Subject: 27 inch colour television for next season

We sell televisions through furniture and department stores in North America. Our customers want a big-screen table-top set with a picture tube that still fits the TV furniture they own. Please design us one. We plan on 200,000 a year, in the middle of the market: cost matters, but it must not look or sound cheap.

The picture is 27 inches on the diagonal, 4:3. The furniture has an opening 760 mm wide, 660 mm high and 640 mm deep against a wall, and the leads must fit in that depth too. The back should look tidy, with the connections covered. Two people carry the set, so keep it under 55 kg. It must not fall over on a 10 degree slope, whichever way it faces.

It runs on 120 V, 60 Hz, through a polarised plug, and draws no more than 200 W, or 5 W in standby. It plays all evening in a room at 35 °C. No vent may be wider than 5 mm, and the mains cord must stand a 100 N pull.

Sound is stereo, at least 4 W a side. The set takes a 75 ohm antenna lead with a 3/8-32 screw connector, phono leads for picture and sound in and out, and one S-video lead. Colours must stay clean after the set has been moved about the room.

A remote control comes separately. Power, volume, channel and input must also work at the set, with a clear click and under 4 N at the middle of each control.

Our works are those of any television maker: plastics moulding, sheet metal, woodworking, painting, board making and final assembly. Outside suppliers cover die casting, extrusion, rubber, springs, glass, wound parts and electronic components.

The designer's answer:

**What the glass and the furniture leave over**

1. **Tube and envelope.** A 27 inch 4:3 picture is 549 x 411 mm. The tube that gives it has a 590 x 456 mm panel, ends 508 mm behind the front and weighs 34.3 kg with its steel band. The set comes out at 683 x 595 x 573.5 mm.

2. **Speakers behind the screen.** An 85 mm woofer on each side of the tube's 593 mm band makes the set at least 593 + 2 x 85 + 2 x 3.5 = 770 mm wide, against 760 allowed. A row between the screen and the keys makes it 595 + 85 = 680 mm high, against 660. Behind the panel, however, the funnel narrows from 505 mm wide to 295 mm within 65 mm of depth. A closed box of about 1.25 litres fits on each side there. The price is that the sound leaves sideways, through slots in the rear cover.

3. **Shallow cabinet, deep cover.** The cabinet is only 165 mm deep and carries the tube and chassis. The rear cover takes the rest of the depth, so the yoke and neck stand free while the picture is aligned. Both mouldings taper along the set's depth and leave their moulds that way. Walls are 3.5 mm in the cabinet and 4 mm in the cover.

**Carrying 34 kg of glass**

4. **Cradles over the feet.** Hung on its four corner lugs, the tube would load the bosses behind the visible front with 34.3 x 9.81 / 4 = 84 N each, for years. Instead its band stands on two ribbed cradles, each over a foot. The lugs, with 7 x 30 screws, only hold it in place.

5. **Cradles as separate pieces.** Ribs moulded into the cabinet would have to run forward to the front wall. A rib 2 mm thick at the rear, with 0.5 degrees of draft a side, would be over 4 mm thick there. Behind a 3.5 mm wall that shows as a sink mark. Two 4 x 20 screws a side clamp cradle, cabinet floor and foot together.

6. **Glass to bezel.** The front and the tube's face share a 2,000 mm bow, so the gap between them stays at 1 mm. None, one or two 2 mm washers under each lug take up differences in lug height.

7. **Clean colours.** A degaussing coil lies round the tube's skirt, in four snap-in hooks on the band. It clears the tube's magnetism at switch-on.

**Six keys in a bowed front**

8. **Keys on moulded arms.** Loose buttons with springs would need twelve small pieces. Two mouldings carry all six keys on arms 1.2 mm thick and 4 mm wide. Each key crosses a 0.4 mm gap and works a switch through 0.25 mm, so it moves 0.65 mm. Bending the arm takes about 0.7 N and the switch 1.6 N: 2.3 N at the key's middle.

9. **One set of screws.** The key board's five screws also clamp the sleeves of both key mouldings. The light guide and sensor filter are held between the cabinet and the same board.

**High voltage, heat and leads**

10. **Slide-in chassis.** One tray takes a power board on the left and a main board on the right, with the 29 kV flyback at the far right. It slides in on the cradles' rails and is screwed at the front. Ramps in the rear cover lift and centre its free end.

11. **Cooling.** The six power devices lose 4 + 4 + 8 + 3 + 1.5 + 4 = 24.5 W. Each has a sink cut from one extruded profile. Air enters low in the rear cover and leaves through its sloping top. The 8 W sound amplifier is the hot spot: 0.016 m² of sink at 8 W/m²K gives about 63 K over the air inside.

12. **Connections inside the depth.** The terminal panel sits at the bottom of a 30 mm recess under a clip-on cover. That leaves 72 mm behind the antenna jack for a plug and the bend of its lead. Leads leave at the bottom.

**How 200,000 a year are made**

- Cabinet, covers, feet, cradles, tray, panel, speaker boxes and baffles: injection moulded in flame-retardant ABS. They need draft and thin ribs. Slides form the side and top slots and the cross holes, and will form the hand recesses, which aren't in the model yet.
- Keys: ABS, cored so that their walls stay near 1.2 mm. Light guide and filter: acrylic, gated at the flange, away from the faces that light passes through.
- Coil hooks: flame-retardant nylon, which stands the snap.
- Yoke wedges: pressed silicone. Earth spring: coiled wire.
- Heat sinks: 6063 aluminium, extruded, sawn and drilled. Fin gaps are about 8 mm wide and 16 mm deep, easy to extrude.
- Boards: 1.6 mm glass-epoxy laminate.
- Bought: tube, yoke, magnet rings, coil, flyback, transformer, tuner, semiconductors, loudspeakers, jacks, cord, cushions and screws. The plastic pieces share 3 x 12 and 4 x 20 tapping screws, apart from those at the tube and the speaker mounts.

**Order of assembly**

1. Screw cradles and feet together through the cabinet floor.
2. Fit filter, light guide and keys, then the key board.
3. With the cabinet face down, lay washers on the bosses, lower the tube in and screw down its lugs.
4. Add coil and hooks, earth spring and braid, yoke, magnet rings and anode cap.
5. Build the boards, screw them and the terminal panel to the tray, and slide it in.
6. Push on the neck board and align the picture. Only then glue in the yoke wedges.
7. Hang each speaker box in the rear cover on three rubber cushions.
8. Plug in the speakers, close the rear cover and clip on the terminal cover.

**Against the brief**

- Picture 27 inches, 4:3: met, 686 mm diagonal.
- Opening 760 x 660 x 640 mm, leads included: met, 683 x 595 x 573.5 mm, though a thick antenna lead may need an angled plug.
- Under 55 kg: met, 46.5 kg. There are no hand holds, so it is lifted from below. It could be dropped that way: each side of the cabinet needs a closed hand recess that bears half the weight. Its place beside the tube has to be worked out.
- 10 degree slope: to be tested. Forward is the worst way. I estimate 13 degrees, but only 10 to 12 if the tube's face is heavier than assumed. The chin is 3 to 5 mm off the table and should catch the set after about 3 degrees of tipping. That margin is too thin for so heavy a set: the feet must reach 30 mm further forward. With the centre of gravity no higher than the tube's axis, at 317 mm, even 10 degrees becomes atan(tan 10° + 30/317) = 15, though the chin then catches only after about 5.
- 120 V through a polarised plug: met. 200 W: met by the 165 W rating, apart from the degaussing coil's brief surge at switch-on. That is up to 120² / 12 = 1,200 W, and the buyer has yet to say whether the limit covers it. 5 W in standby: to be tested.
- An evening at 35 °C: to be tested, sound amplifier first. Its sink reaches 35 + 63 = 98 °C even before the air inside warms. That warming has to be worked out, and the sink lengthened if the amplifier would overheat.
- Vents up to 5 mm: met, all under 4 mm. With the terminal cover off, however, its two upper tab slots are open and about 7 mm high. They need a guard.
- 100 N on the cord: to be tested. The terminal panel has little margin until the rear cover is screwed to it.
- 4 W a side: to be tested. The loudspeakers are rated 5 W.
- Antenna, phono and S-video leads: met, by one 3/8-32 jack, six phono jacks and one S-video jack. Covered connections: met, by the clip-on terminal cover.
- Clean colours after a move: to be tested.
- Controls at the set, with a clear click: met, by six tactile switches. Under 4 N: met by calculation, 2.3 N at the middle. Pressed close to its arm, the power button needs about 5 N.
- Middle-market cost: not costed. Not looking or sounding cheap: not shown, to be judged by eye and ear on a first set.

Other trade-offs: with the rear cover off, the chassis's end sags by an estimated 6 mm. The foot screws are driven from inside, so a broken foot means taking the set apart. The feet, cradles and speaker baffles are mirrored pairs, and each pair needs two different mould cavities.

The model below still has the short feet, plain sides and unguarded tab slots. All three must be put right before it is released.

design.py (build123d, millimetres) builds the pieces and their assembly, and ends with product, the parts list, where each made piece names the folder of its shop programs. Its other words: bodies: what moves as one, the first standing still; joins: how the copies of a body hold; joints: a tree, each at 0 in the pose drawn; stops: copies that meet at the end of a range; followers: pushed along until they touch; springs: their two ends; cables: drawn only; order: each copy with the way it comes from, and how far; show: about six seconds of the product at work; set: formed after fitting; limbs: a latch, tab or flap that bends as part of its piece; yearly: how many are made in a year; spec: the ratings, loads, sizes and flows of such a product. Part 1 of 2:

FILE: design.py
from functools import cache
from math import atan, cos, degrees, radians, sin, sqrt, tan

from build123d import *


WIDTH, HEIGHT, DEPTH = 683, 595, 573.5
AXIS_Z = 317  # height of the tube's axis
FACE_R = 2000  # front and screen are bowed in plan
WALL, BACK_WALL, THIN, RIB, DRAFT, PLAY = 3.5, 4, 2.5, 1.6, 0.7, 0.3
PILOT, BOSS, CLEAR = 0.8, 2.1, 1.15  # pilot hole, boss and clearance hole, in screw diameters
SCREW3_L, SCREW4_L = 12, 20  # one length of each size serves in all the plastic pieces

# Cabinet: half outlines as corners (x, z, radius), from the chin up
CABINET_DEPTH, BEVEL_DEPTH = 165, 24
FRONT = [(166, 5, 45), (228, 76, 40), (311, 76, 13), (311, 554, 13)]
BORDER = [(168, 3.3, 40), (244, 45, 25), (337, 45, 34), (337, 587, 34)]
SEAM = [(171, 1, 40), (248, 42.8, 25), (WIDTH / 2, 42.8, 35), (WIDTH / 2, HEIGHT, 35)]
FIELD, FIELD_DEPTH = [(212, -8, 5), (149, 57, 25)], 2.5
PICTURE_W, PICTURE_H, REVEAL_W, REVEAL_DEPTH, LAND = 549, 411, 7.5, 16, 2.5
GLASS_GAP = 1  # between the reveal and the tube's face
LAP = 5  # the rear cover's lip
WELL_X, WELL_Y, WELL_Z, WELL_D = 318, 62, (AXIS_Z - 200, AXIS_Z, AXIS_Z + 200), 14  # rear cover screws
FLOOR_T = WALL + 0.03  # the sloping floor, measured upright

# Cradles: the tube's band stands on a box of ribs over each foot
CRADLE, KNEE_X = (141, 274, 47, 159), (157, 241)  # x from, x to, y from, y to; the base climbs between its knees
SEAT_X, FOOT_RIB_X, CROSS_Y, BOX_TOP, RIB_TIP, RIB_DRAFT = (228, 256), 270, (51, 105, 155), 76, 2, 0.5
RAIL_X, GUIDE_X = 145, 169  # the chassis slides on rails, its ears between the boxes' inner walls

# Feet
SOLE, SOLE_T, SOLE_RIM = (180, 280, 90, 255), 5, 5  # x from, x to, y from, y to
FOOT_X, FOOT_TOP_W, FOOT_TOP_Y = 263, 21, (97, 225)
FOOT_SCREW_Y = (112, 148)

# Controls, from left to right
KEY_Z, KEY_PLAY, KEY_PROUD = 34, 0.7, 1.5
INPUT_X, INPUT_D = -38, 9
PAIR_X, PAIR_W, PAIR_H, PAIR_GAP = (0, 43), 31, 7, 1.5  # volume, channel
LAMP_X, LAMP_D = (76, 91), 5
SENSOR_X, SENSOR_D = 110, 9
POWER_X, POWER_D = 131, 13
SEAT_Y, KEY_BOARD_Y = 12, 22  # the keys lie between these
STRIP_POSTS, POWER_POSTS, POST_Z, SLEEVE_D, PINCH = (-24, 21.5, 62), (121, 141), 56, 10.5, 0.2
ARM_T, ARM_W, BAR_T, BAR_H, KEY_WALL = 1.2, 4, 2, 12, 1.2
SWITCH_H, SWITCH_STROKE, PIP_GAP = 5, 0.25, 0.4  # 6 x 6 tactile switch

PANEL_W, PANEL_H, PANEL_R, PANEL_Y, BAND_T, BAND_Y = 590, 456, 35, 110, 1.5, 58
LUG_X, LUG_Z, LUG_Y, LUG_T, LUG_HOLE, WASHER_T = 298, 233, 62, 2, 10, 2
SKIRT_L, SKIRT_IN, COIL_UP = 25, 12, 0.84  # the coil lies this far along the skirt
FUNNEL = [(170, 505, 392, 50), (200, 420, 330, 70), (235, 295, 245, 85)]  # y, width, height, corner
THROAT = [(88, 265), (52, 295), (28, 330), (15.3, 360)]  # radius, y
NECK_END, BASE_D, BASE_L, SOCKET_L = 494, 22, 14, 20
YOKE_Y, YOKE_END, YOKE_GAP, RINGS_Y = 283, 395, 4.5, 404
WEDGE_ANGLES, WEDGE_SPAN = (90, 210, 330), 14
ANODE_Y, COIL_D, HOOK_X, HOOK_W, HOOK_T, HOOK_LEAF, HOOK_EAR_Y, BARB = 205, 12, 190, 6, 3, 1, 92, 0.8
SPRING_D, SPRING_WIRE, SPRING_L = 7, 0.7, 50
BRAID_D, BRAID_PATH = 2.4, [(255, 180), (232, 140), (205, 90), (180, 45), (150, -5), (115, -60), (80, -95), (30, -112)]  # x, z from the axis

# Rear cover: side outlines as corners (y, z, radius); wing and beads as upper halves about WING_Z
SHOULDER_Y, SIDE_DRAFT, WING_X, WING_Z, WING_R = 178, 1.5, 284, 333, 9
WING = [(472, 0, 500), (448, 166, 45), (280, 238, 60), (170, 243, 0)]
BEADS = [[(444, 0, 500), (424, 159, 45), (272, 225, 60), (184, 228, 0)], [(419, 0, 500), (399, 155, 40), (266, 213, 50), (184, 215, 0)]]
BEAD_W, BEAD_H = 3, 3
BACK_Y = 520
TOWER, TOWER_X = [(170, 5, 0), (BACK_Y, 13, 12), (BACK_Y, 432, 30), (170, 500, 0)], 172
CUP, CUP_X = [(480, 217, 0), (DEPTH, 234, 20), (DEPTH, 400, 20), (480, 417, 0)], 108
SLOT_W, SLOT_PITCH, VENT_Y, VENT_L, GRILLE_Y, GRILLE_L = 3.2, 10, (327, 387), 50, 248, 68
WINDOW_W, WINDOW_H, WINDOW_Z = 200, 84, 92
RECESS_W, RECESS_H, RECESS_DEPTH = 238, 96, 30  # room for the plugs and the bends of their leads
LID_W, LID_Z, LID_TOP, TAB_X, TAB_W, TOE = 250, 34, 170, 102, 14, 3  # terminal cover
OUTLET_X, OUTLET_W, OUTLET_L, CATCH_H, CATCH_L = 54, 78, 45, 1.2, 4

# Speakers, in the baffle's plane: u rearward from the box's middle, v up or down, w outward
BOX_X, BOX_Y, BOX_L, BOX_H, BOX_DEPTH, FLANGE, BAFFLE_T = 267, 317, 234, 170, 45, 10, 3
MOUNTS, EAR_T, EAR_W = [(95, -98, -14), (95, 98, -14), (103, 0, -56)], 3, 38  # the third keeps the box from swinging
CUSHION_D, CUSHION_L, CUSHION_NECK, CUSHION_BORE, CUSHION_GROOVE = 12, 9, 9, 6, 2.4
WOOFER_AT, WOOFER_D, WOOFER_PCD, WOOFER_DEPTH = (-61, -28), 85, 94, 38
TWEETER_AT, TWEETER_D, TWEETER_PCD, TWEETER_DEPTH, RIM_T, LEAD_HOLE = (-61, 46), 50, 58, 20, 1.5, (40, 0)

# Chassis
TRAY_W, TRAY_Y, TRAY_END, TRAY_Z, TRAY_H = 294, 35, 470, 19, 30
TRAY_FIX_X, TRAY_EAR_X, PANEL_FOOT_X, TRAY_FIX_Z = 158, 167, 100, 34
BOARD_Z, BOARD_T, BOARD_Y, BOARD_L = 30, 1.6, 290, 300
MAIN_X, MAIN_W, MAINS_X, MAINS_W = 52.5, 175, -92.5, 95  # main board, power board
BOARD_EDGE, HOLE_ROWS = 6, (-144, -20, 144)
MAIN_RESTS, MAINS_RESTS = [(0, -132), (0, 72), (0, 114), (0, -3), (50, -3), (50, 108)], [(10, -146)]  # posts near the plugs and under the flyback
SINK_W, SINK_DEPTH, SINK_H, SINK_BASE, SINK_SPINE, FIN_T, FINS, SINK_PORT, DEVICE_Z = 50, 20, 55, 4, 10, 1.8, 6, (21.5, 3.5), 19
# Standard power packages: width, height, thickness, tab, hole from the top, pitch of the legs, and each leg's distance from the back
TO_3P = (16, 22, 5.6, 3.1, 5, 5.45, [3] * 3)
TO_220 = (10.2, 15.4, 4.5, 1.3, 2.8, 2.54, [3.15] * 3)
TO_220_7C = (*TO_220[:5], 1.27, [8.1, 1.75, 4.3, 1.75, 4.3, None, 8.1])
HEPTAWATT = (*TO_220[:5], 1.27, [7.9, 2.8] * 3 + [7.9])
MULTIWATT = (20, 17.5, 4.5, 1.6, 2.8, 1.27, [9.6, 4.5] * 7 + [9.6])
MAIN_SINKS = LINE_SINK, FIELD_SINK, SOUND_SINK, WIDTH_SINK, REGULATOR_SINK = (48, 45), (48, -104), (-48, -114), (48, -66), (-48, -66)
SWITCHER_SINK = (5, 12)
FLYBACK_AT, FLYBACK_H, KNOB_Z, TUNER_AT, TUNER, TRANSFORMER_AT = (50, 108), 72, (22, 40), (-74, 100), (14, 60, 42), (12, -55)
TERMINAL_W, TERMINAL_Z, TERMINAL_TOP, TERMINAL_RIM, PANEL_FIX = 240, 26, 146, 9, (110, 122)
JACK_BOARD, JACK_BOARD_AT, JACK_BODY = (110, 64), (42, WINDOW_Z), 12
PHONO_AT, PHONO_D, PHONO_PIN = [(x, y) for y in (13, -7) for x in (2, -16, -34)], 8.3, 3.2  # phono (RCA) socket
S_VIDEO_AT, S_VIDEO_D = (26, 13), 10.5  # 4-pin mini-DIN
ANTENNA_AT, F_THREAD, F_PITCH, F_HEXAGON = (-40, 108), 9.525, 0.794, 12  # F connector, 3/8-32 UNEF
GROMMET_AT, GROMMET_D, CORD_D = (-78, 72), 12.5, 6
KEY_BOARD, KEY_BOARD_AT, NECK_BOARD = (214, 42), (41, 41), (110, 100)
PLUG_AT = (50, 548, 8)

# Where the leads plug in, on each board
MAINS_PLUGS = {"cord": (-20, 140), "coil": (-38, 127), "out": (14, -139)}
MAIN_PLUGS = {"supply": (-2, -141), "keys": (-72, -32), "sound": (-48, -141), "jacks": (-30, 143), "video": (0, 60), "heater": (6, 126), "line": (36, -3), "field": (81, -126)}
NECK_PLUGS = {"video": (-25, -42), "heater": (25, -42), "screen": (26, 9), "earth": (45, 40)}
KEY_PLUG, JACK_PLUG = (-98, 0), (-16, 25)

X, Y, Z = Vector(1, 0, 0), Vector(0, 1, 0), Vector(0, 0, 1)
SIDES, CUT = (-1, 1), Mode.SUBTRACT
BASE = (Align.CENTER, Align.CENTER, Align.MIN)


def slope(angle):
    return tan(radians(angle))


def sag(x):
    """How far the bowed front falls back at x."""
    return FACE_R - sqrt(FACE_R**2 - x**2)


def at_y(y):
    return Plane.XZ.offset(-y)


def facing(place, way):
    return Location(Plane(place, z_dir=way))


def row(count, pitch, middle=0):
    return [middle + (k - (count - 1) / 2) * pitch for k in range(count)]


def ring(centre, pcd, angles):
    return [(centre[0] + pcd / 2 * cos(radians(a)), centre[1] + pcd / 2 * sin(radians(a))) for a in angles]


def corners_of(size, edge):
    return [(s * (size[0] / 2 - edge), t * (size[1] / 2 - edge)) for s in SIDES for t in SIDES]


def rounded(corners, inset=0):
    """A face through corners (u, v, radius)."""
    with BuildSketch() as sketch:
        with BuildLine():
            FilletPolyline([c[:2] for c in corners], radius=[c[2] for c in corners], close=True)
        make_face()
        if inset:
            offset(amount=-inset, kind=Kind.INTERSECTION)
    face = sketch.face()
    return face if face.normal_at().Z > 0 else -face


def outline(half, inset=0):
    return rounded(half + [(-x, z, r) for x, z, r in half[::-1]], inset)


def oblong(u0, u1, v0, v1, r, inset=0):
    return rounded([(u0, v0, r), (u1, v0, r), (u1, v1, r), (u0, v1, r)], inset)


def frame(w, h, r):
    """Half outline of a rounded rectangle about the tube's axis."""
    return [(w / 2, AXIS_Z - h / 2, r), (w / 2, AXIS_Z + h / 2, r)]


def bow(y):
    return Solid.make_cylinder(FACE_R, 2 * HEIGHT, Plane((0, y + FACE_R, -HEIGHT / 2)))


def bowed(half, y, inset=0):
    """An outline laid on the bowed surface whose crown is at y."""
    return (Solid.extrude(at_y(y - 1) * outline(half, inset), Y * 200) & bow(y)).faces().sort_by(Axis.Y)[0]


def skin(*faces):
    """A ruled solid through flat or bowed outlines."""
    sides = Shell.make_loft([f.outer_wire() for f in faces], ruled=True)
    return Solid(Shell([*sides.faces(), faces[0], faces[-1]]))


def drafted(face, plane, length, draft=DRAFT):
    return plane * Solid.extrude_taper(face, Z * length, draft)


def pin(place, way, d, length, draft=DRAFT):
    """A round post or hole: d across at place, narrowing along way."""
    plane = Plane(place, z_dir=way)
    return Solid.make_cone(d / 2, d / 2 - length * slope(draft), length, plane) if draft else Solid.make_cylinder(d / 2, length, plane)


def blade(place, way, across, w, h, length, draft=DRAFT):
    """A rib or slot: w (along across) by h at place, narrowing along way."""
    plane, loss = Plane(place, x_dir=across, z_dir=way), 2 * length * slope(draft)
    return plane * Solid.make_wedge(w, length, h, loss / 2, loss / 2, w - loss / 2, h - loss / 2, Plane((-w / 2, h / 2, 0), X, -Y))


def turned(profile, angle=360):
    """A body of revolution about Z through points (radius, z)."""
    return Solid.revolve(Face(Wire.make_polygon([(r, 0, z) for r, z in profile])), angle, Axis.Z)


LUGS = [Vector(s * LUG_X, LUG_Y, AXIS_Z + t * LUG_Z) for s in SIDES for t in SIDES]
LUG_SEATS = [p - Y * WASHER_T for p in LUGS]  # a washer lies between: none, one or two, to suit the tube's lug height
WELLS = [Vector(s * WELL_X, WELL_Y, z) for s in SIDES for z in WELL_Z]
TRAY_FIXES = [Vector(s * TRAY_FIX_X, TRAY_Y, TRAY_FIX_Z) for s in SIDES]
POSTS = [Vector(x, KEY_BOARD_Y, POST_Z) for x in STRIP_POSTS + POWER_POSTS]
WINDOWS = [(x, LAMP_D) for x in LAMP_X] + [(SENSOR_X, SENSOR_D)]
KEY_X = [INPUT_X, *(x + s * (PAIR_W + PAIR_GAP) / 4 for x in PAIR_X for s in SIDES), POWER_X]
ARM_ROOT = POST_Z - BAR_H / 2
PLUNGER_Y = KEY_BOARD_Y - SWITCH_H
RECESS_Y = BACK_Y - RECESS_DEPTH
TERMINAL_Y = RECESS_Y - BACK_WALL - THIN
LAND_Y = REVEAL_DEPTH - GLASS_GAP - LAND  # the reveal ends in a short straight land


# Cabinet, feet and cradles

@cache
def cabinet_hull(inset=0):
    return skin(at_y(CABINET_DEPTH + inset / WALL) * outline(SEAM, inset), bowed(BORDER, BEVEL_DEPTH + inset / 2, inset), bowed(FRONT, inset, 0.6 * inset))


def reveal(front, back, wall=0):
    """The sloping opening round the picture, between two depths."""
    picture = frame(PICTURE_W, PICTURE_H, 2)
    return skin(*(bowed(picture, y, REVEAL_W * min(y / LAND_Y - 1, 0) - wall) for y in ((front, back) if wall else (front, LAND_Y, back))))


def lap(front, back, inset, lean=0.15):
    return skin(at_y(front) * outline(SEAM, inset + lean), at_y(back) * outline(SEAM, inset))


def floor_z(y):
    """Underside of the cabinet over a foot."""
    start = BEVEL_DEPTH + sag(FOOT_X)
    return BORDER[2][1] + (SEAM[2][1] - BORDER[2][1]) * (y - start) / (CABINET_DEPTH - start)


FOOT_FIXES = [Vector(s * FOOT_X, y, floor_z(y)) for s in SIDES for y in FOOT_SCREW_Y]


@cache
def make_cabinet():
    bosses = [(p, 7, 12.8, 3) for p in LUG_SEATS] + [(p, 4, 4 * BOSS, 12) for p in WELLS] + [(p, 4, 4 * BOSS, FIELD_DEPTH + 3) for p in TRAY_FIXES]  # place, screw, outside, floor
    bosses += [(p - Y * PINCH, 3, 3 * BOSS, 5) for p in POSTS]  # shorter than the keys' sleeves, which the screws clamp
    with BuildPart() as inside:  # bosses, seats and ribs
        add(skin(bowed(FIELD, 1, -WALL), bowed(FIELD, FIELD_DEPTH + WALL, 1)))
        add([pin(p, -Y, d, p.Y, -0.5) for p, screw, d, floor in bosses])
        add([pin((p.X, SEAT_Y, p.Z), -Y, SLEEVE_D - 1.5, SEAT_Y, -DRAFT) for p in POSTS])
        add([pin((x, SEAT_Y, KEY_Z), -Y, d + 4, SEAT_Y, -DRAFT) for x, d in WINDOWS])
        add([blade((p.X * 1.07, p.Y - 2, p.Z), -Y, X, 44, RIB, p.Y, -DRAFT) for p in LUG_SEATS + WELLS]
            + [blade((p.X, p.Y - 2, p.Z + (24 if p.Z > AXIS_Z else -24)), -Y, X, RIB, 48, p.Y, -DRAFT) for p in LUG_SEATS + TRAY_FIXES])
        add(cabinet_hull(WALL / 2), mode=Mode.INTERSECT)
    with BuildPart() as cabinet:
        add(cabinet_hull())
        add(cabinet_hull(WALL), mode=CUT)
        add([inside.part, reveal(WALL / 2, LAND_Y + LAND, THIN + PLAY)])
        add([reveal(-1, REVEAL_DEPTH + 1), skin(bowed(FIELD, -1, -1), bowed(FIELD, FIELD_DEPTH, FIELD_DEPTH)),
             lap(CABINET_DEPTH - LAP - PLAY, CABINET_DEPTH + 1, (WALL - PLAY) / 2)], mode=CUT)
        with BuildSketch(at_y(0)):
            for x, d in ((INPUT_X, INPUT_D), (POWER_X, POWER_D)):
                with Locations((x, KEY_Z)):
                    Circle(d / 2 + KEY_PLAY)
            with Locations([(x, KEY_Z) for x in PAIR_X]):
                SlotOverall(PAIR_W + 2 * KEY_PLAY, PAIR_H + 2 * KEY_PLAY)
        extrude(amount=-SEAT_Y, mode=CUT)
        add([pin(p, -Y, PILOT * screw, p.Y - sag(p.X) - floor, 0.5) for p, screw, d, floor in bosses]
            + [pin((x, SEAT_Y, KEY_Z), -Y, d + 2 * PLAY, SEAT_Y) for x, d in WINDOWS]
            + [pin(p - Z, Z, 4 * CLEAR, WALL + 2) for p in FOOT_FIXES], mode=CUT)
    return cabinet.part


def make_foot(side):
    top = Plane((0, CABINET_DEPTH, floor_z(CABINET_DEPTH)), X, (0, floor_z(0) - floor_z(1), 1))
    crown = (FOOT_X - FOOT_TOP_W / 2, FOOT_X + FOOT_TOP_W / 2, *(y - CABINET_DEPTH for y in FOOT_TOP_Y), 7)
    x0, x1, y0, y1 = SOLE
    root = (x0 + SOLE_RIM, x1 - SOLE_RIM, y0 + SOLE_RIM, y1 - SOLE_RIM, 12)
    with BuildPart() as foot:
        add(drafted(oblong(*SOLE, 16), Plane.XY, SOLE_T, 1))
        fillet(foot.faces().sort_by(Axis.Z)[-1].edges(), 2)
        add(skin(Plane.XY.offset(SOLE_T) * oblong(*root), top * oblong(*crown)))
        add(drafted(oblong(*SOLE, 16, WALL), Plane.XY, SOLE_T - WALL, 1), mode=CUT)
        add(skin(Plane.XY.offset(SOLE_T - WALL) * oblong(*root, THIN), top.offset(-THIN) * oblong(*crown, THIN)), mode=CUT)
        add([pin(p - Z, -Z, 4 * BOSS, 15) for p in FOOT_FIXES[2:]])
        add([pin(p + Z, -Z, 4 * PILOT, 15, 0.5) for p in FOOT_FIXES[2:]], mode=CUT)
    return foot.part if side > 0 else foot.part.mirror(Plane.YZ)


def cradle_layer(height):
    """A layer on the cradle's underside, which lies on the floor under the rail and over the foot, and clears the slope between."""
    high = floor_z(0) + FLOOR_T
    low = high - (SEAM[2][1] - SEAM[0][1])
    line = [(0, 0, low), (KNEE_X[0], 0, low), (KNEE_X[1], 0, high), (WIDTH, 0, high)]
    section = Face(Wire.make_polygon(line + [(x, y, z + height) for x, y, z in line[::-1]]))
    return Solid.extrude(section, (0, DEPTH, floor_z(DEPTH) - floor_z(0)))


def make_cradle(side):
    """The foot's screws clamp it to the floor. It is moulded apart from the cabinet, whose front its deep ribs would mark"""
    y0, y1 = CRADLE[2:]
    seat_z = AXIS_Z - PANEL_H / 2 - BAND_T
    ribs = [(x, seat_z) for x in SEAT_X] + [(RAIL_X, TRAY_Z), (GUIDE_X, BOX_TOP), (FOOT_RIB_X, BOX_TOP)]
    cross_ribs = [(RAIL_X, GUIDE_X, TRAY_Z - 1), (GUIDE_X, SEAT_X[0], BOX_TOP), (*SEAT_X, seat_z), (SEAT_X[1], FOOT_RIB_X, BOX_TOP)]
    with BuildPart() as cradle:
        add([blade((x, (y0 + y1) / 2, top), -Z, X, RIB_TIP, y1 - y0, top, -RIB_DRAFT) for x, top in ribs])
        add([blade(((a + b) / 2, y, top), -Z, X, b - a, RIB_TIP, top, -RIB_DRAFT) for a, b, top in cross_ribs for y in CROSS_Y])
        add(cradle_layer(-BOX_TOP), mode=CUT)
        add(cradle_layer(WALL))
        add(drafted(oblong(*CRADLE, 2), Plane.XY, BOX_TOP + 20, RIB_DRAFT), mode=Mode.INTERSECT)
        add([pin(p + Z * (FLOOR_T + WALL + 1), -Z, 4 * CLEAR, WALL + 2) for p in FOOT_FIXES[2:]], mode=CUT)
    return cradle.part if side > 0 else cradle.part.mirror(Plane.YZ)


# Keys, lamps and sensor window

def face_y(x):
    return sag(x) + FIELD_DEPTH


def make_keys(caps, posts):
    """Cored keys on spring arms, under a bar whose sleeves are pinched between the posts' shoulders and the board."""
    with BuildPart() as keys:
        with BuildSketch(at_y(SEAT_Y)):
            left, right = min(caps[0][0] - ARM_W, posts[0] - BAR_H / 2), posts[-1] + BAR_H / 2
            add(oblong(left, right, ARM_ROOT, ARM_ROOT + BAR_H, 1.5))
        extrude(amount=-BAR_T)
        add([pin((x, SEAT_Y, POST_Z), Y, SLEEVE_D, KEY_BOARD_Y - SEAT_Y) for x in posts])
        add([pin((x, KEY_BOARD_Y, POST_Z), -Y, 3 * BOSS + 3 * PLAY, KEY_BOARD_Y - SEAT_Y) for x in posts], mode=CUT)
        for x, shape in caps:
            plane, length = Plane((x, SEAT_Y, KEY_Z), X, -Y), SEAT_Y - face_y(x) + KEY_PROUD
            key = skin(plane * shape(0), plane.offset(length) * shape(length * slope(DRAFT)))
            add(key.fillet(0.6, key.faces().sort_by(Axis.Y)[0].edges()))
            with BuildSketch(plane):
                add(shape(0))
                Rectangle(ARM_W, ARM_ROOT - KEY_Z + 1, align=(Align.CENTER, Align.MIN))
            extrude(amount=-ARM_T)
            pocket = skin(plane.offset(-ARM_T) * shape(KEY_WALL), plane.offset(length - KEY_WALL) * shape(KEY_WALL + length * slope(DRAFT)))
            add(pocket - blade((x, 0, KEY_Z), Y, X, 2, 20, PLUNGER_Y), mode=CUT)
            add(blade((x, SEAT_Y, KEY_Z), Y, X, 1.6, 3, PLUNGER_Y - PIP_GAP - SEAT_Y))
    return keys.part


def round_cap(d):
    return lambda inset: Face(Wire.make_circle(d / 2 - inset))


def half_cap(side):
    w, h = side * (PAIR_W - PAIR_GAP) / 4, PAIR_H / 2
    return lambda inset: rounded([(-w, -h, 1.6), (w, -h, h - 0.2), (w, h, h - 0.2), (-w, h, 1.6)], inset)


def make_key_strip():
    return make_keys(list(zip(KEY_X, [round_cap(INPUT_D)] + [half_cap(s) for s in SIDES] * 2)), STRIP_POSTS)


def make_power_button():
    return make_keys([(POWER_X, round_cap(POWER_D))], POWER_POSTS)

def make_light_guide():
    middle = sum(LAMP_X) / 2
    with BuildPart() as guide:
        with BuildSketch(at_y(SEAT_Y)):
            with Locations((middle, KEY_Z)):
                SlotOverall(LAMP_X[1] - LAMP_X[0] + LAMP_D + 4, LAMP_D + 4)
        extrude(amount=-BAR_T)
        add([pin((x, SEAT_Y, KEY_Z), -Y, LAMP_D, SEAT_Y - face_y(x)) for x in LAMP_X])
        add([pin((x, SEAT_Y, KEY_Z), Y, LAMP_D - 1, KEY_BOARD_Y - SEAT_Y - 2) for x in LAMP_X])
        add(blade((middle, SEAT_Y, KEY_Z), Y, X, BAR_T, LAMP_D + 2, KEY_BOARD_Y - SEAT_Y))  # bears on the board
    return guide.part


def make_sensor_filter():
    place, length = Vector(SENSOR_X, SEAT_Y, KEY_Z), SEAT_Y - face_y(SENSOR_X)
    with BuildPart() as window:
        with BuildSketch(Plane(place, X, -Y)):
            SlotOverall(SENSOR_D + 9, SENSOR_D + 4)
        extrude(amount=-BAR_T)
        add(pin(place, -Y, SENSOR_D, length))
        add(pin(place + Y * BAR_T, -Y, SENSOR_D - 3, length + BAR_T - 1.5), mode=CUT)
        add([blade(place + X * s * (SENSOR_D / 2 + 2), Y, X, BAR_T, 4, KEY_BOARD_Y - SEAT_Y) for s in SIDES])  # bear on the board
    return window.part


# Rear cover and terminal cover

def lobe(corners, half_w, edge_r, inset):
    """A side outline drawn across the set, between sides that taper rearward."""
    with BuildPart() as body:
        extrude(Plane.YZ * rounded(corners, inset), half_w + 10, both=True)
        for s in SIDES:
            split(bisect_by=Plane((s * (half_w - inset), SHOULDER_Y, 0), z_dir=(-s, -slope(SIDE_DRAFT), 0)))
        sides, front = body.faces().sort_by(Axis.X), min(c[0] for c in corners) + inset
        fillet([e for f in (sides[0], sides[-1]) for e in f.edges() if e.center().Y > front + 1], edge_r - inset)
    return body.part


def wing(half):
    return [(y, WING_Z - z, r) for y, z, r in half[:0:-1]] + [(y, WING_Z + z, r) for y, z, r in half]


@cache
def cover_hull(inset=0):
    with BuildPart() as hull:
        add(drafted(outline(SEAM, inset), Plane((0, CABINET_DEPTH, 0), -X, Y), SHOULDER_Y - CABINET_DEPTH - inset, 2))
        fillet(hull.faces().sort_by(Axis.Y)[-1].edges(), 6 - inset)
        add([lobe(wing(WING), WING_X, WING_R, inset), lobe(TOWER, TOWER_X, 10, inset), lobe(CUP, CUP_X, 16, inset)])
    return hull.part


def bead(half):
    """A raised line round the speaker field on the right side; it runs out into the wall at the front."""
    side = Plane((WING_X + SHOULDER_Y * slope(SIDE_DRAFT), 0, 0), (-slope(SIDE_DRAFT), 1, 0), (1, slope(SIDE_DRAFT), 0))
    with BuildPart() as line:
        for s, mode in ((-1, Mode.ADD), (1, CUT)):
            add(skin(side.offset(-1) * rounded(wing(half), s * BEAD_W / 2), side.offset(BEAD_H) * rounded(wing(half), s * (BEAD_W / 2 - 0.6))), mode=mode)
        split(bisect_by=Plane.YZ.offset(WING_X - PLAY), keep=Keep.BOTTOM)
    return line.part


def well_cores():
    return [pin((p.X, SHOULDER_Y + 1, p.Z), -Y, WELL_D, SHOULDER_Y + 1 - p.Y - WALL, 1) for p in WELLS]


def recess(wall=0):
    plan = oblong(-RECESS_W / 2, RECESS_W / 2, -RECESS_H / 2, RECESS_H / 2, 10, -wall)
    return drafted(plan, Plane((0, BACK_Y - wall / 2, WINDOW_Z), X, -Y), RECESS_DEPTH + wall / 2, 1.5)


def ramp(place, up, angle):
    """A rib whose edge passes through place, and climbs toward up as it runs to the back wall."""
    ends = [(Vector(place) + (Y + up * slope(angle)) * run, Y.cross(up) * (RIB / 2 + (run + 70) * slope(DRAFT))) for run in (-70, BACK_Y - place[1])]
    return skin(*(Face(Wire.make_polygon([p - half, p + half, p + half - up * 40, p - half - up * 40])) for p, half in ends))


def box_place(side):
    return Location(Plane((side * BOX_X, BOX_Y, WING_Z), Y, X * side))


EARS = [(box_place(s) * Pos(at)).position for s in SIDES for at in MOUNTS]
PANEL_FIXES = [Vector(s * PANEL_FIX[0], RECESS_Y, PANEL_FIX[1]) for s in SIDES]


@cache
def make_rear_cover():
    through = BACK_WALL + 1
    with BuildPart() as mounts:
        for p in EARS:
            add([pin(p + Y * CUSHION_L / 2, Y, 4 * BOSS, 50, -DRAFT), blade(p + Y * (CUSHION_L / 2 + 3), Y, X, 26, RIB, 47, -DRAFT),
                 blade(p + Y * (CUSHION_L / 2 + 3), Y, X, RIB, 26, 47, -DRAFT)])
        add(lobe(wing(WING), WING_X, WING_R, WALL / 2), mode=Mode.INTERSECT)
    with BuildPart() as ramps:  # they lift and centre the chassis as the cover goes on
        for s in SIDES:
            add([ramp((s * (RAIL_X - 10), TRAY_END, TRAY_Z), Z, 5), ramp((s * (TRAY_W / 2 + PLAY), TRAY_END - 4, TRAY_FIX_Z), -X * s, 15)])
        add(lobe(TOWER, TOWER_X, 10, WALL / 2), mode=Mode.INTERSECT)
    with BuildPart() as cover:
        add([cover_hull(), lap(CABINET_DEPTH - LAP, CABINET_DEPTH, (WALL + PLAY) / 2)])
        add([cover_hull(BACK_WALL), lap(CABINET_DEPTH - LAP, CABINET_DEPTH, BACK_WALL, -0.1)], mode=CUT)
        beads = [bead(half) for half in BEADS]
        add([mounts.part, ramps.part, recess(BACK_WALL), *beads, *(b.mirror(Plane.YZ) for b in beads)]
            + [pin((p.X, SHOULDER_Y - 1, p.Z), -Y, WELL_D + WALL + THIN, SHOULDER_Y - 1 - p.Y, 1) for p in WELLS])
        add([recess(), *well_cores()] + [pin(p, Y, 4 * CLEAR, WALL + 1) for p in WELLS] + [pin(p, -Y, 4 * CLEAR, through) for p in PANEL_FIXES]
            + [pin(p + Y * CUSHION_L / 2, Y, 4 * PILOT, 32, 0.5) for p in EARS], mode=CUT)
        outlets = [blade((x, y, HEIGHT), -Z, X, SLOT_W + 1.6, VENT_L, 100) for x in row(29, 14) for y in VENT_Y]
        outlets += [blade((x, DEPTH, AXIS_Z), -Y, X, SLOT_W, 100, through) for x in row(14, SLOT_PITCH) if abs(x) > SLOT_PITCH]
        inlets = [blade((s * x, SHOULDER_Y, 69), -Y, X, SLOT_W, 26, through) for s in SIDES for x in row(11, SLOT_PITCH, 250)]
        inlets += [blade((x, BACK_Y, 198), -Y, X, SLOT_W, 34, through) for x in row(23, SLOT_PITCH)]
        grilles = [blade((s * WING_X, GRILLE_Y, z), -X * s, Y, GRILLE_L, SLOT_W, 8) for s in SIDES for z in row(15, SLOT_PITCH, WING_Z)]
        hooks = [blade((s * TAB_X, BACK_Y, LID_TOP - TOE - PLAY), -Y, X, TAB_W + 1, 2 * TOE + 4 * PLAY, through) for s in SIDES]
        hooks += [blade((x, BACK_Y, LID_Z + 2), -Y, X, TAB_W + 1, 4.2, through) for x in row(3, TAB_X)]
        window = drafted(oblong(-WINDOW_W / 2, WINDOW_W / 2, -WINDOW_H / 2, WINDOW_H / 2, 6), Plane((0, RECESS_Y, WINDOW_Z), X, -Y), through, 2)
        add([*outlets, *inlets, *grilles, *hooks, window], mode=CUT)
    return cover.part


def lid_hull(inset=0):
    body = drafted(oblong(-LID_W / 2, LID_W / 2, LID_Z, LID_TOP, 14, inset), Plane((0, BACK_Y, 0), -X, Y), DEPTH - BACK_Y - inset, 1.5)
    return body.fillet(8 - inset, body.faces().sort_by(Axis.Y)[-1].edges())


def make_terminal_cover():
    """Two tabs hook in at the top; at the bottom two tongues carry it, and a sprung catch holds it shut"""
    inner = BACK_Y - BACK_WALL - PLAY
    tip = inner - THIN
    tab = [(BACK_Y, LID_TOP), (inner, LID_TOP + 0.1), (inner, LID_TOP + TOE), (tip, LID_TOP + TOE - 0.1), (tip, LID_TOP - THIN + 0.2), (BACK_Y, LID_TOP - THIN)]
    tongue = [(BACK_Y, LID_Z), (tip, LID_Z + 0.5), (tip, LID_Z + THIN - 0.2), (BACK_Y, LID_Z + THIN)]
    catch = [(BACK_Y, LID_Z), (inner + 0.2, LID_Z - 0.05), (inner - 0.6, LID_Z - CATCH_H), (inner - CATCH_L, LID_Z + 0.5), (inner - CATCH_L, LID_Z + THIN - 0.2), (BACK_Y, LID_Z + THIN)]
    with BuildPart() as lid:
        add(lid_hull())
        add(lid_hull(THIN), mode=CUT)
        add([blade((s * OUTLET_X, BACK_Y, LID_Z), Y, X, OUTLET_W, 20, OUTLET_L, 2) for s in SIDES], mode=CUT)  # the leads leave on both sides of the catch's arm
        for x, profile in ((-TAB_X, tab), (TAB_X, tab), (-TAB_X, tongue), (TAB_X, tongue), (0, catch)):
            extrude(Plane.YZ.offset(x) * Face(Wire.make_polygon(profile)), TAB_W / 2, both=True)
    return lid.part


# Speaker boxes

BOX_SCREWS = [(u, t * (BOX_H - FLANGE + 1) / 2) for u in (-100, -10, 80) for t in SIDES]


def driver_screws(side):
    return [(u, side * v) for u, v in ring(WOOFER_AT, WOOFER_PCD, (45, 135, 225, 315)) + ring(TWEETER_AT, TWEETER_PCD, (0, 180))]


def box_outline(inset=0):
    return oblong(-BOX_L / 2, BOX_L / 2, -BOX_H / 2, BOX_H / 2, 18, inset)


def make_speaker_box():
    down = Plane((0, 0, 0), X, -Z)
    with BuildPart() as box:
        add([drafted(box_outline(), down, THIN), drafted(box_outline(FLANGE), down, BOX_DEPTH, 2)])
        add([blade((u, 0.92 * v, w + 14), -Z, X, EAR_T, EAR_W, 26) for u, v, w in MOUNTS])
        add([pin((u, v, 0), -Z, 3 * BOSS, 11) for u, v in BOX_SCREWS])
        add(drafted(box_outline(FLANGE + THIN), down, BOX_DEPTH - THIN, 2), mode=CUT)
        add([pin((u, v, 0), -Z, 3 * PILOT, 9.8, 0.5) for u, v in BOX_SCREWS], mode=CUT)
        add([pin((u + EAR_T, v, w), -X, CUSHION_NECK + 0.2, 2 * EAR_T) for u, v, w in MOUNTS], mode=CUT)
        add(pin((*LEAD_HOLE, -BOX_DEPTH), Z, 5, THIN + 1), mode=CUT)  # the hot melt that closes it round the lead is left out
    return box.part


def make_baffle(side):
    with BuildPart() as baffle:
        extrude(box_outline(), BAFFLE_T)
        extrude(box_outline(FLANGE + THIN + PLAY) - box_outline(FLANGE + THIN + PLAY + RIB), -2.5)  # locates it in the box
        add([pin((u, v, 0), -Z, 3 * BOSS, 10) for u, v in driver_screws(side)])
        add([pin((u, v, BAFFLE_T), -Z, 3 * PILOT, 11.5, 0.5) for u, v in driver_screws(side)], mode=CUT)
        with BuildSketch():
            for (u, v), d in ((WOOFER_AT, WOOFER_D - 9), (TWEETER_AT, TWEETER_D - 8)):
                with Locations((u, side * v)):
                    Circle(d / 2)
            with Locations(BOX_SCREWS):
                Circle(3 * CLEAR / 2)
        extrude(amount=BAFFLE_T, mode=CUT)
    return baffle.part


def make_driver(d, pcd, angles, depth):
    r = d / 2
    with BuildPart() as driver:
        add(turned([(0, -depth), (0.6 * r, -depth), (0.6 * r, -0.6 * depth), (0.45 * r, -0.6 * depth), (r - 5, 0), (r, 0), (r, RIM_T), (r - 6, RIM_T), (0.25 * r, -0.35 * depth), (0, -0.2 * depth)]))
        with BuildSketch():
            with PolarLocations(pcd / 2, len(angles), angles[0]):
                SlotOverall(12, 8)
                Circle(3 * CLEAR / 2, mode=CUT)
        extrude(amount=RIM_T)
    return driver.part


def make_cushion():
    bore, neck, rim, half, groove = CUSHION_BORE / 2, CUSHION_NECK / 2, CUSHION_D / 2, CUSHION_L / 2, CUSHION_GROOVE / 2
    return turned([(bore, -half), (rim, -half), (rim, -groove), (neck, -groove), (neck, groove), (rim, groove), (rim, half), (bore, half)])


def make_shoulder_screw():
    return turned([(0, -CUSHION_L - 12), (0.4, -CUSHION_L - 12), (2, -CUSHION_L - 9), (2, -CUSHION_L), (CUSHION_BORE / 2, -CUSHION_L), (CUSHION_BORE / 2, 0), (7, 0), (7, 1), (4, 1), (3, 3.5), (0, 3.5)])



PANEL = frame(PANEL_W, PANEL_H, PANEL_R)
ON_AXIS = Location(Plane((0, 0, AXIS_Z), -X, Y))  # local z runs rearward along the tube
SKIRT_ANGLE = atan(SKIRT_IN / SKIRT_L)
COIL_Y, COIL_IN = PANEL_Y + COIL_UP * SKIRT_L + COIL_D / 2 * sin(SKIRT_ANGLE), COIL_UP * SKIRT_IN - COIL_D / 2 * cos(SKIRT_ANGLE) - 0.05
HOOKS = [Location((s * HOOK_X, 0, AXIS_Z + t * PANEL_H / 2), (0, 90 - 90 * t, 0)) for s in SIDES for t in SIDES]
BRAID_AT, SPRING_AT = (p + Vector(s * 5, LUG_T, -16) for s, p in zip(SIDES, LUGS[1::2]))


@cache
def funnel():
    sections = [at_y(PANEL_Y + SKIRT_L) * outline(PANEL, SKIRT_IN)] + [at_y(y) * outline(frame(w, h, r)) for y, w, h, r in FUNNEL]
    r, y = THROAT[0]
    return Solid.make_loft([f.outer_wire() for f in sections + [at_y(y) * outline(frame(2 * r, 2 * r, r - 2))]])


@cache
def anode_place():
    point, normal = funnel().find_intersection_points(Axis((0, ANODE_Y, HEIGHT), -Z))[0]
    return facing(point + normal, normal)


def make_tube():
    """The evacuated bulb is drawn solid, without its gun and pins"""
    with BuildPart() as tube:
        extrude(at_y(PANEL_Y) * outline(PANEL), PANEL_Y)
        add(bow(REVEAL_DEPTH), mode=Mode.INTERSECT)
        add([skin(at_y(PANEL_Y) * outline(PANEL), at_y(PANEL_Y + SKIRT_L) * outline(PANEL, SKIRT_IN)), funnel()])
        neck = [(THROAT[-1][0], NECK_END), (BASE_D / 2, NECK_END), (BASE_D / 2, NECK_END + BASE_L), (0, NECK_END + BASE_L)]
        add(ON_AXIS * turned([(0, THROAT[0][1] - 5), (THROAT[0][0] - 2, THROAT[0][1] - 5), (THROAT[0][0] - 2, THROAT[0][1] + 2 / 1.2), *THROAT[1:], *neck]))
        add(anode_place() * turned([(0, -12), (30, -12), (30, 0), (0, 0)]))
        add(anode_place() * turned([(0, -6), (5, -6), (5, -2), (3.5, -2), (3.5, 0), (0, 0)]), mode=CUT)  # anode button
    return tube.part


def make_band():
    with BuildPart() as band:
        extrude(at_y(PANEL_Y) * outline(PANEL, -BAND_T), PANEL_Y - BAND_Y)
        with BuildSketch(at_y(LUG_Y)):
            for p in LUGS:
                with Locations(Location((p.X, p.Z), 45 if p.X * (p.Z - AXIS_Z) > 0 else -45)):
                    with Locations((-8 if p.X > 0 else 8, 0)):
                        RectangleRounded(40, 36, 8)
                    Circle(LUG_HOLE / 2, mode=CUT)
            with Locations([(p.X, p.Z) for p in (SPRING_AT, BRAID_AT)]):
                Circle(1.5, mode=CUT)
        extrude(amount=-LUG_T)
        for place in HOOKS:
            with Locations(place * Pos(0, HOOK_EAR_Y, BAND_T)):
                Box(HOOK_W + 8, BAND_T, 7, align=BASE)
                Box(HOOK_W + 2 * PLAY, BAND_T, HOOK_T + PLAY, align=BASE, mode=CUT)
        extrude(at_y(PANEL_Y) * outline(PANEL), PANEL_Y, mode=CUT)
    return band.part


def make_coil():
    path = (at_y(COIL_Y) * outline(PANEL, COIL_IN)).outer_wire()
    return Solid.sweep(Face(Wire.make_circle(COIL_D / 2, Plane(path @ 0, z_dir=path % 0))), path)


def on_funnel(x, z):
    point, normal = funnel().find_intersection_points(Axis((x, DEPTH, AXIS_Z + z), -Y))[0]
    return point + normal * 1.55 * BRAID_D


def make_braid():
    """It is tied to one upper lug, presses on the funnel's coating as it passes under the throat, and ends at the spring."""
    half = [SPRING_AT + Y * (COIL_Y + COIL_D - LUG_Y), *(on_funnel(x, z) for x, z in BRAID_PATH)]
    points = [SPRING_AT + Y * SPRING_L] + half + [Vector(-p.X, p.Y, p.Z) for p in half[::-1]] + [BRAID_AT - Y * LUG_T]
    with BuildLine() as line:
        FilletPolyline(points, radius=10)
    path = line.wire()
    with BuildPart() as braid:
        add(Solid.sweep(Face(Wire.make_circle(BRAID_D / 2, Plane(points[0], z_dir=Y))), path))
        add([pin(points[0], Y, SPRING_D, BRAID_D, 0), pin(BRAID_AT - Y * LUG_T, -Y, SPRING_D, BRAID_D, 0)])  # the eyelet for the spring's hook and the knot are plain discs
    return braid.part


def make_coil_hook():
    """Its forked tip snaps through an ear of the band: the lower leaf lies on the band and keeps the barb up."""
    barb_y, top, centre = HOOK_EAR_Y - BAND_T / 2 - 0.1, BAND_T + HOOK_T, (COIL_Y, -COIL_IN)
    with BuildPart() as hook:
        with BuildSketch(Plane.YZ):
            with Locations(centre):
                Circle(top + COIL_IN)
            Polygon(centre, (COIL_Y, 20), (COIL_Y + 20, 20), (COIL_Y + 20, -COIL_IN - 20), align=None, mode=Mode.INTERSECT)
            tip = [(0, top), (0, top + PLAY + BARB), (-1, top + PLAY + BARB), (-4, top - 0.4), (-4, top - HOOK_LEAF), (9, top - HOOK_LEAF), (9, BAND_T + HOOK_LEAF), (-1, BAND_T + HOOK_LEAF), (-1, BAND_T)]
            Polygon((COIL_Y, BAND_T), (COIL_Y, top), *((barb_y + y, z) for y, z in tip), align=None)
            with Locations(centre):
                Circle(COIL_D / 2, mode=CUT)
        extrude(amount=HOOK_W / 2, both=True)
    return hook.part


def throat_r(y):
    (r0, y0), (r1, y1) = THROAT[:2]
    return r0 + (r1 - r0) * (y - y0) / (y1 - y0)


def make_yoke():
    mouth, neck = throat_r(YOKE_Y) + YOKE_GAP, THROAT[-1][0]
    bore = [(neck, YOKE_END), (neck, YOKE_END - 20), *((r + YOKE_GAP, y) for r, y in THROAT[:0:-1]), (mouth, YOKE_Y)]
    return turned(bore + [(mouth + 14, YOKE_Y), (mouth + 14, YOKE_Y + 16), (64, YOKE_Y + 20), (44, YOKE_Y + 66), (50, YOKE_Y + 66), (50, YOKE_END - 22), (neck + 5, YOKE_END - 20), (neck + 5, YOKE_END)])


def make_wedge():
    heel, tip = YOKE_Y - 13, YOKE_Y + 6
    profile = [(throat_r(heel), heel), (throat_r(tip), tip), (throat_r(tip) + 1.5, tip), (throat_r(YOKE_Y) + YOKE_GAP, YOKE_Y), (throat_r(heel) + 4, heel + 5)]
    with BuildPart() as wedge:
        with BuildSketch(Plane.XZ.rotated((0, 0, -WEDGE_SPAN / 2))):
            Polygon(*profile[::-1], align=None)
        revolve(axis=Axis.Z, revolution_arc=WEDGE_SPAN)
    return wedge.part


def make_magnet_rings():
    with BuildPart() as rings:
        Cylinder(THROAT[-1][0] + 4, 24, align=BASE)
        for k, z in enumerate(row(3, 6, 10)):
            with Locations(Location((0, 0, z), (0, 0, 60 + 30 * k))):
                Cylinder(24, 4)
                Box(62, 6, 2)
        Cylinder(THROAT[-1][0], 24, align=BASE, mode=CUT)
    return rings.part


def make_anode_cap():
    return turned([(0, -5), (2.5, -5), (4.1, -2.6), (4.1, -2), (3.3, -2), (3.3, 0), (29, 0), (29, 1), (12, 6), (8, 14), (0, 14)])


def make_socket():
    return turned([(0, 0), (17, 0), (17, SOCKET_L), (BASE_D / 2, SOCKET_L), (BASE_D / 2, SOCKET_L - BASE_L), (0, SOCKET_L - BASE_L)])


def make_ring(bore, d, length):
    return turned([(bore / 2, 0), (d / 2, 0), (d / 2, length), (bore / 2, length)])


# Chassis

MAIN, MAINS = Pos(MAIN_X, BOARD_Y, BOARD_Z), Pos(MAINS_X, BOARD_Y, BOARD_Z)
KEYS = Location(Plane((KEY_BOARD_AT[0], KEY_BOARD_Y + BOARD_T, KEY_BOARD_AT[1]), X, -Y))
NECK = Location(Plane((0, NECK_END + SOCKET_L + BOARD_T, AXIS_Z), X, -Y))
JACKS = Location(Plane((JACK_BOARD_AT[0], TERMINAL_Y - JACK_BODY - BOARD_T, JACK_BOARD_AT[1]), -X, Y))
MAIN_HOLES, MAINS_HOLES = ([(s * (w / 2 - BOARD_EDGE), y) for s in SIDES for y in HOLE_ROWS] for w in (MAIN_W, MAINS_W))
KEY_HOLES = [(p.X - KEY_BOARD_AT[0], p.Z - KEY_BOARD_AT[1]) for p in POSTS]
JACK_HOLES = corners_of(JACK_BOARD, BOARD_EDGE)
ANTENNA_PLACE = facing((ANTENNA_AT[0], TERMINAL_Y, ANTENNA_AT[1]), Y)

GROMMET = Vector(GROMMET_AT[0], TERMINAL_Y + THIN, GROMMET_AT[1])
PANEL_FEET = [Vector(s * PANEL_FOOT_X, TRAY_END, TRAY_FIX_Z) for s in SIDES]


def on(board, at, z=BOARD_T):
    return board * Pos(*at, z)


def ports(*sinks):
    return [(x + s * SINK_PORT[0], y + SINK_PORT[1]) for x, y in sinks for s in SIDES]


BOARD_FIXES = [on(MAIN, at, 0).position for at in MAIN_HOLES] + [on(MAINS, at, 0).position for at in MAINS_HOLES]
SINKS = [on(MAIN, at) for at in MAIN_SINKS] + [on(MAINS, SWITCHER_SINK)]
PACKAGES = [TO_3P, HEPTAWATT, MULTIWATT, TO_220, TO_220, TO_220_7C]


def make_tray():
    floor, rim, draft = Plane.XY.offset(TRAY_Z), Plane((0, 0, TRAY_Z + TRAY_H), -X, -Z), 0.5
    lean = (TRAY_FIX_Z - TRAY_Z) * slope(draft)  # the end walls have their size at the screws
    plan = (-TRAY_W / 2, TRAY_W / 2, TRAY_Y, TRAY_END, 6)
    with BuildPart() as tray:
        add(drafted(oblong(*plan, -lean), floor, TRAY_H, draft))
        add(drafted(oblong(*plan, THIN + lean - TRAY_H * slope(draft)), rim, TRAY_H - THIN, draft), mode=CUT)
        with BuildSketch(floor):
            with Locations([(x, y) for x in (MAINS_X, *row(2, 78, MAIN_X)) for y in (85, 205, 330)]):
                RectangleRounded(56, 58, 8)  # air passes here
        extrude(amount=THIN, mode=CUT)
        add([blade((0, y, TRAY_Z + 1), Z, X, TRAY_W - 3, RIB + 0.2, 5.5) for y in (130, 255, 375, 425)]
            + [blade((x, (TRAY_Y + TRAY_END) / 2, TRAY_Z + 1), Z, X, RIB + 0.2, TRAY_END - TRAY_Y - 3, 5.5) for x in (MAIN_X, MAINS_X + MAINS_W / 2 + 5)])
        add([pin(p, -Z, 3 * BOSS, BOARD_Z - TRAY_Z - 1, -DRAFT) for p in BOARD_FIXES])
        add([pin(on(board, at, 0).position, -Z, 3, BOARD_Z - TRAY_Z - 1, -DRAFT) for board, rests in ((MAIN, MAIN_RESTS), (MAINS, MAINS_RESTS)) for at in rests])
        add([pin(p, -Z, 3 * PILOT, BOARD_Z - TRAY_Z, draft) for p in BOARD_FIXES], mode=CUT)
        for s in SIDES:  # ears, braced by the floor
            add(blade((s * (TRAY_EAR_X - 14), TRAY_Y + THIN / 2, TRAY_Z), Z, X, 28, THIN + 2 * lean, TRAY_H, draft))
            extrude(floor * Face(Wire.make_polygon([(s * (TRAY_EAR_X - 1), TRAY_Y + 2), (s * (TRAY_W / 2 - 1), TRAY_Y + 50), (s * (TRAY_W / 2 - 1), TRAY_Y + 2)])), THIN, dir=Z)
        add([pin(p - Y, Y, 4 * CLEAR, THIN + 2) for p in TRAY_FIXES] + [pin(p + Y, -Y, 4 * CLEAR, THIN + 2) for p in PANEL_FEET], mode=CUT)
    return tray.part


def make_terminal_panel():
    back = Plane((0, TERMINAL_Y + THIN, 0), X, -Y)
    plan = (-TERMINAL_W / 2, TERMINAL_W / 2, TERMINAL_Z, TERMINAL_TOP, 6)
    bosses = [(p, 4, TERMINAL_Y - p.Y) for p in PANEL_FEET] + [(p - Y * SCREW4_L, 4, SCREW4_L - BACK_WALL - THIN) for p in PANEL_FIXES] + [(on(JACKS, at).position, 3, JACK_BODY) for at in JACK_HOLES]
    with BuildPart() as panel:
        add(drafted(oblong(*plan), back, THIN + TERMINAL_RIM, 1))
        add(skin(back.offset(THIN) * oblong(*plan, RIB + 0.4), back.offset(THIN + TERMINAL_RIM) * oblong(*plan, RIB + 0.2)), mode=CUT)
        add([pin(p, Y, BOSS * screw, length + 1, -DRAFT) for p, screw, length in bosses])
        add([pin(p, Y, PILOT * screw, length + (THIN if screw == 4 else 0.5), 0.5) for p, screw, length in bosses], mode=CUT)
        add(ANTENNA_PLACE * Pos(0, 0, -3) * (make_hexagon(F_HEXAGON + 2 * RIB + 0.4, 3, 1) - make_hexagon(F_HEXAGON + 0.4, 3, 1)))  # keeps the antenna jack from turning
        with BuildSketch(back):
            for places, d in (([on(JACKS, at).position for at in PHONO_AT], PHONO_D + 3), ([on(JACKS, S_VIDEO_AT).position], S_VIDEO_D + 2)):
                with Locations([(p.X, p.Z) for p in places]):
                    Circle(d / 2)
            for at, d in ((ANTENNA_AT, F_THREAD + PLAY), (GROMMET_AT, GROMMET_D)):
                with Locations(at):
                    Circle(d / 2)
            with Locations([(MAIN_X + FLYBACK_AT[0], BOARD_Z + BOARD_T + z) for z in KNOB_Z]):
                Circle(2.5)  # a trimming tool reaches the flyback's knobs, with the rear cover off
        extrude(amount=THIN, mode=CUT)
    return panel.part


def make_board(size, holes):
    with BuildPart() as board:
        with BuildSketch():
            Rectangle(*size)
            if holes:
                with Locations(holes):
                    Circle(1.6, mode=CUT)
        extrude(amount=BOARD_T)
    return board.part


def make_main_board():
    return make_board((MAIN_W, BOARD_L), MAIN_HOLES + ports(*MAIN_SINKS))


def make_power_board():
    return make_board((MAINS_W, BOARD_L), MAINS_HOLES + ports(SWITCHER_SINK))


def make_key_board():
    return make_board(KEY_BOARD, KEY_HOLES)


def make_neck_board():
    return make_board(NECK_BOARD, [])


def make_jack_board():
    return make_board(JACK_BOARD, JACK_HOLES)


def sink_section():
    with BuildSketch() as section:
        Rectangle(SINK_W, SINK_BASE, align=(Align.CENTER, Align.MIN))
        Rectangle(SINK_SPINE, SINK_SPINE, align=(Align.CENTER, Align.MIN))  # takes the device's screw
        with Locations([(x, 0) for x in row(FINS, (SINK_W - FIN_T) / (FINS - 1))]):
            Rectangle(FIN_T, SINK_DEPTH, align=(Align.CENTER, Align.MIN))
        with Locations(ports((0, 0))):
            Rectangle(2 * SINK_PORT[1], 2 * SINK_PORT[1])
        fillet(section.vertices(), 0.5)
    return section.face()


SINK_SCREW = Vector(0, 0, DEVICE_Z)


def make_heat_sink():
    with BuildPart() as sink:
        extrude(sink_section(), SINK_H)
        add([facing((*at, 0), Z) * turned([(0, 0), (1.2, 0), (1.2, 13), (0, 13.7)]) for at in ports((0, 0))], mode=CUT)
        add(facing(SINK_SCREW, Y) * turned([(0, 0), (1.2, 0), (1.2, 8), (0, 8.7)]), mode=CUT)
    return sink.part


def make_device(w, h, t, tab, hole, pitch, legs):
    """A power package with its back on y = 0; its legs end on the board"""
    bottom, leg_w = DEVICE_Z + hole - h, min(0.55 * pitch, 2)
    with BuildPart() as device:
        with Locations((0, 0, bottom)):
            Box(w, t, h - 2 * hole - 1, align=(Align.CENTER, Align.MAX, Align.MIN))
            Box(w, tab, h, align=(Align.CENTER, Align.MAX, Align.MIN))
        for x, reach in zip(row(len(legs), pitch), legs):
            if reach:
                with Locations((x, -reach - 0.3, bottom + 0.3)):
                    Box(leg_w, 0.6, bottom + 0.3, align=(Align.CENTER, Align.MIN, Align.MAX))
                    Box(leg_w, reach - 0.5, 0.6, align=(Align.CENTER, Align.MIN, Align.MAX))
        add(pin(SINK_SCREW, -Y, 3 * CLEAR, tab, 0), mode=CUT)
    return device.part


def make_flyback():
    with BuildPart() as flyback:
        add(turned([(0, 0), (24, 0), (24, FLYBACK_H - 16), (8, FLYBACK_H - 14), (6, FLYBACK_H), (0, FLYBACK_H)]))
        with Locations((0, 26, 0)):
            Box(26, 16, 52, align=BASE)
        add([pin((0, 34, z), Y, 7, 4, 0) for z in KNOB_Z])  # screen and focus knobs
        with Locations((0, -24, 4)):
            Box(14, 16, 50, align=BASE)  # ferrite core
    return flyback.part


def make_transformer():
    with BuildPart() as transformer:
        Box(44, 42, 8, align=BASE)
        Box(42, 15, 48, align=BASE)
        Cylinder(16, 42, align=BASE)
    return transformer.part


def make_tuner():
    with BuildPart() as tuner:
        Box(*TUNER, align=BASE)
        Box(TUNER[0], TUNER[1] - 4, 2, align=BASE, mode=CUT)  # the can stands clear of its pads
        add(pin((0, TUNER[1] / 2, TUNER[2] - 10), Y, PHONO_D, 9, 0))
    return tuner.part


def make_socket_block(w, d, bore, length):
    with BuildPart() as jack:
        Box(w, w, JACK_BODY, align=BASE)
        Cylinder(d / 2, JACK_BODY + length, align=BASE)
        add(pin((0, 0, JACK_BODY + length), -Z, bore, 10, 0), mode=CUT)
    return jack.part


def make_hexagon(af, length, bore):
    with BuildPart() as hexagon:
        with BuildSketch():
            RegularPolygon(af / 2, 6, major_radius=False)
            Circle(bore / 2, mode=CUT)
        extrude(amount=length)
    return hexagon.part


def make_antenna_jack():
    with BuildPart() as jack:
        add(make_hexagon(F_HEXAGON, 3, 1).moved(Pos(0, 0, -3)))
        add(turned([(0.5, -12), (PHONO_D / 2, -12), (PHONO_D / 2, 0), (F_THREAD / 2, 0), (F_THREAD / 2, 15), (0.5, 15)]))
    return jack.part


def make_grommet():
    r = GROMMET_D / 2
    return turned([(CORD_D / 2, -THIN - 5), (r - 1, -THIN - 5), (r + 0.5, -THIN - 0.5), (r + 0.5, -THIN), (r, -THIN), (r, 0), (r + 2, 0), (r + 2, 3), (CORD_D / 2, 4)])


def make_plug():
    with BuildPart() as plug:
        Box(28, 24, 16)
        fillet(plug.edges(), 3)
        for y, w in zip(row(2, 12.7), (6.35, 7.9)):  # NEMA 1-15P, polarised
            with Locations((22, y)):
                Box(16, 1.5, w)
    return plug.part


def make_switch():
    with BuildPart() as switch:
        Box(6, 6, SWITCH_H - 1.5, align=BASE)
        add(pin((0, 0, SWITCH_H - 2.5 - SWITCH_STROKE), Z, 3.6, 2, 0), mode=CUT)
    return switch.part
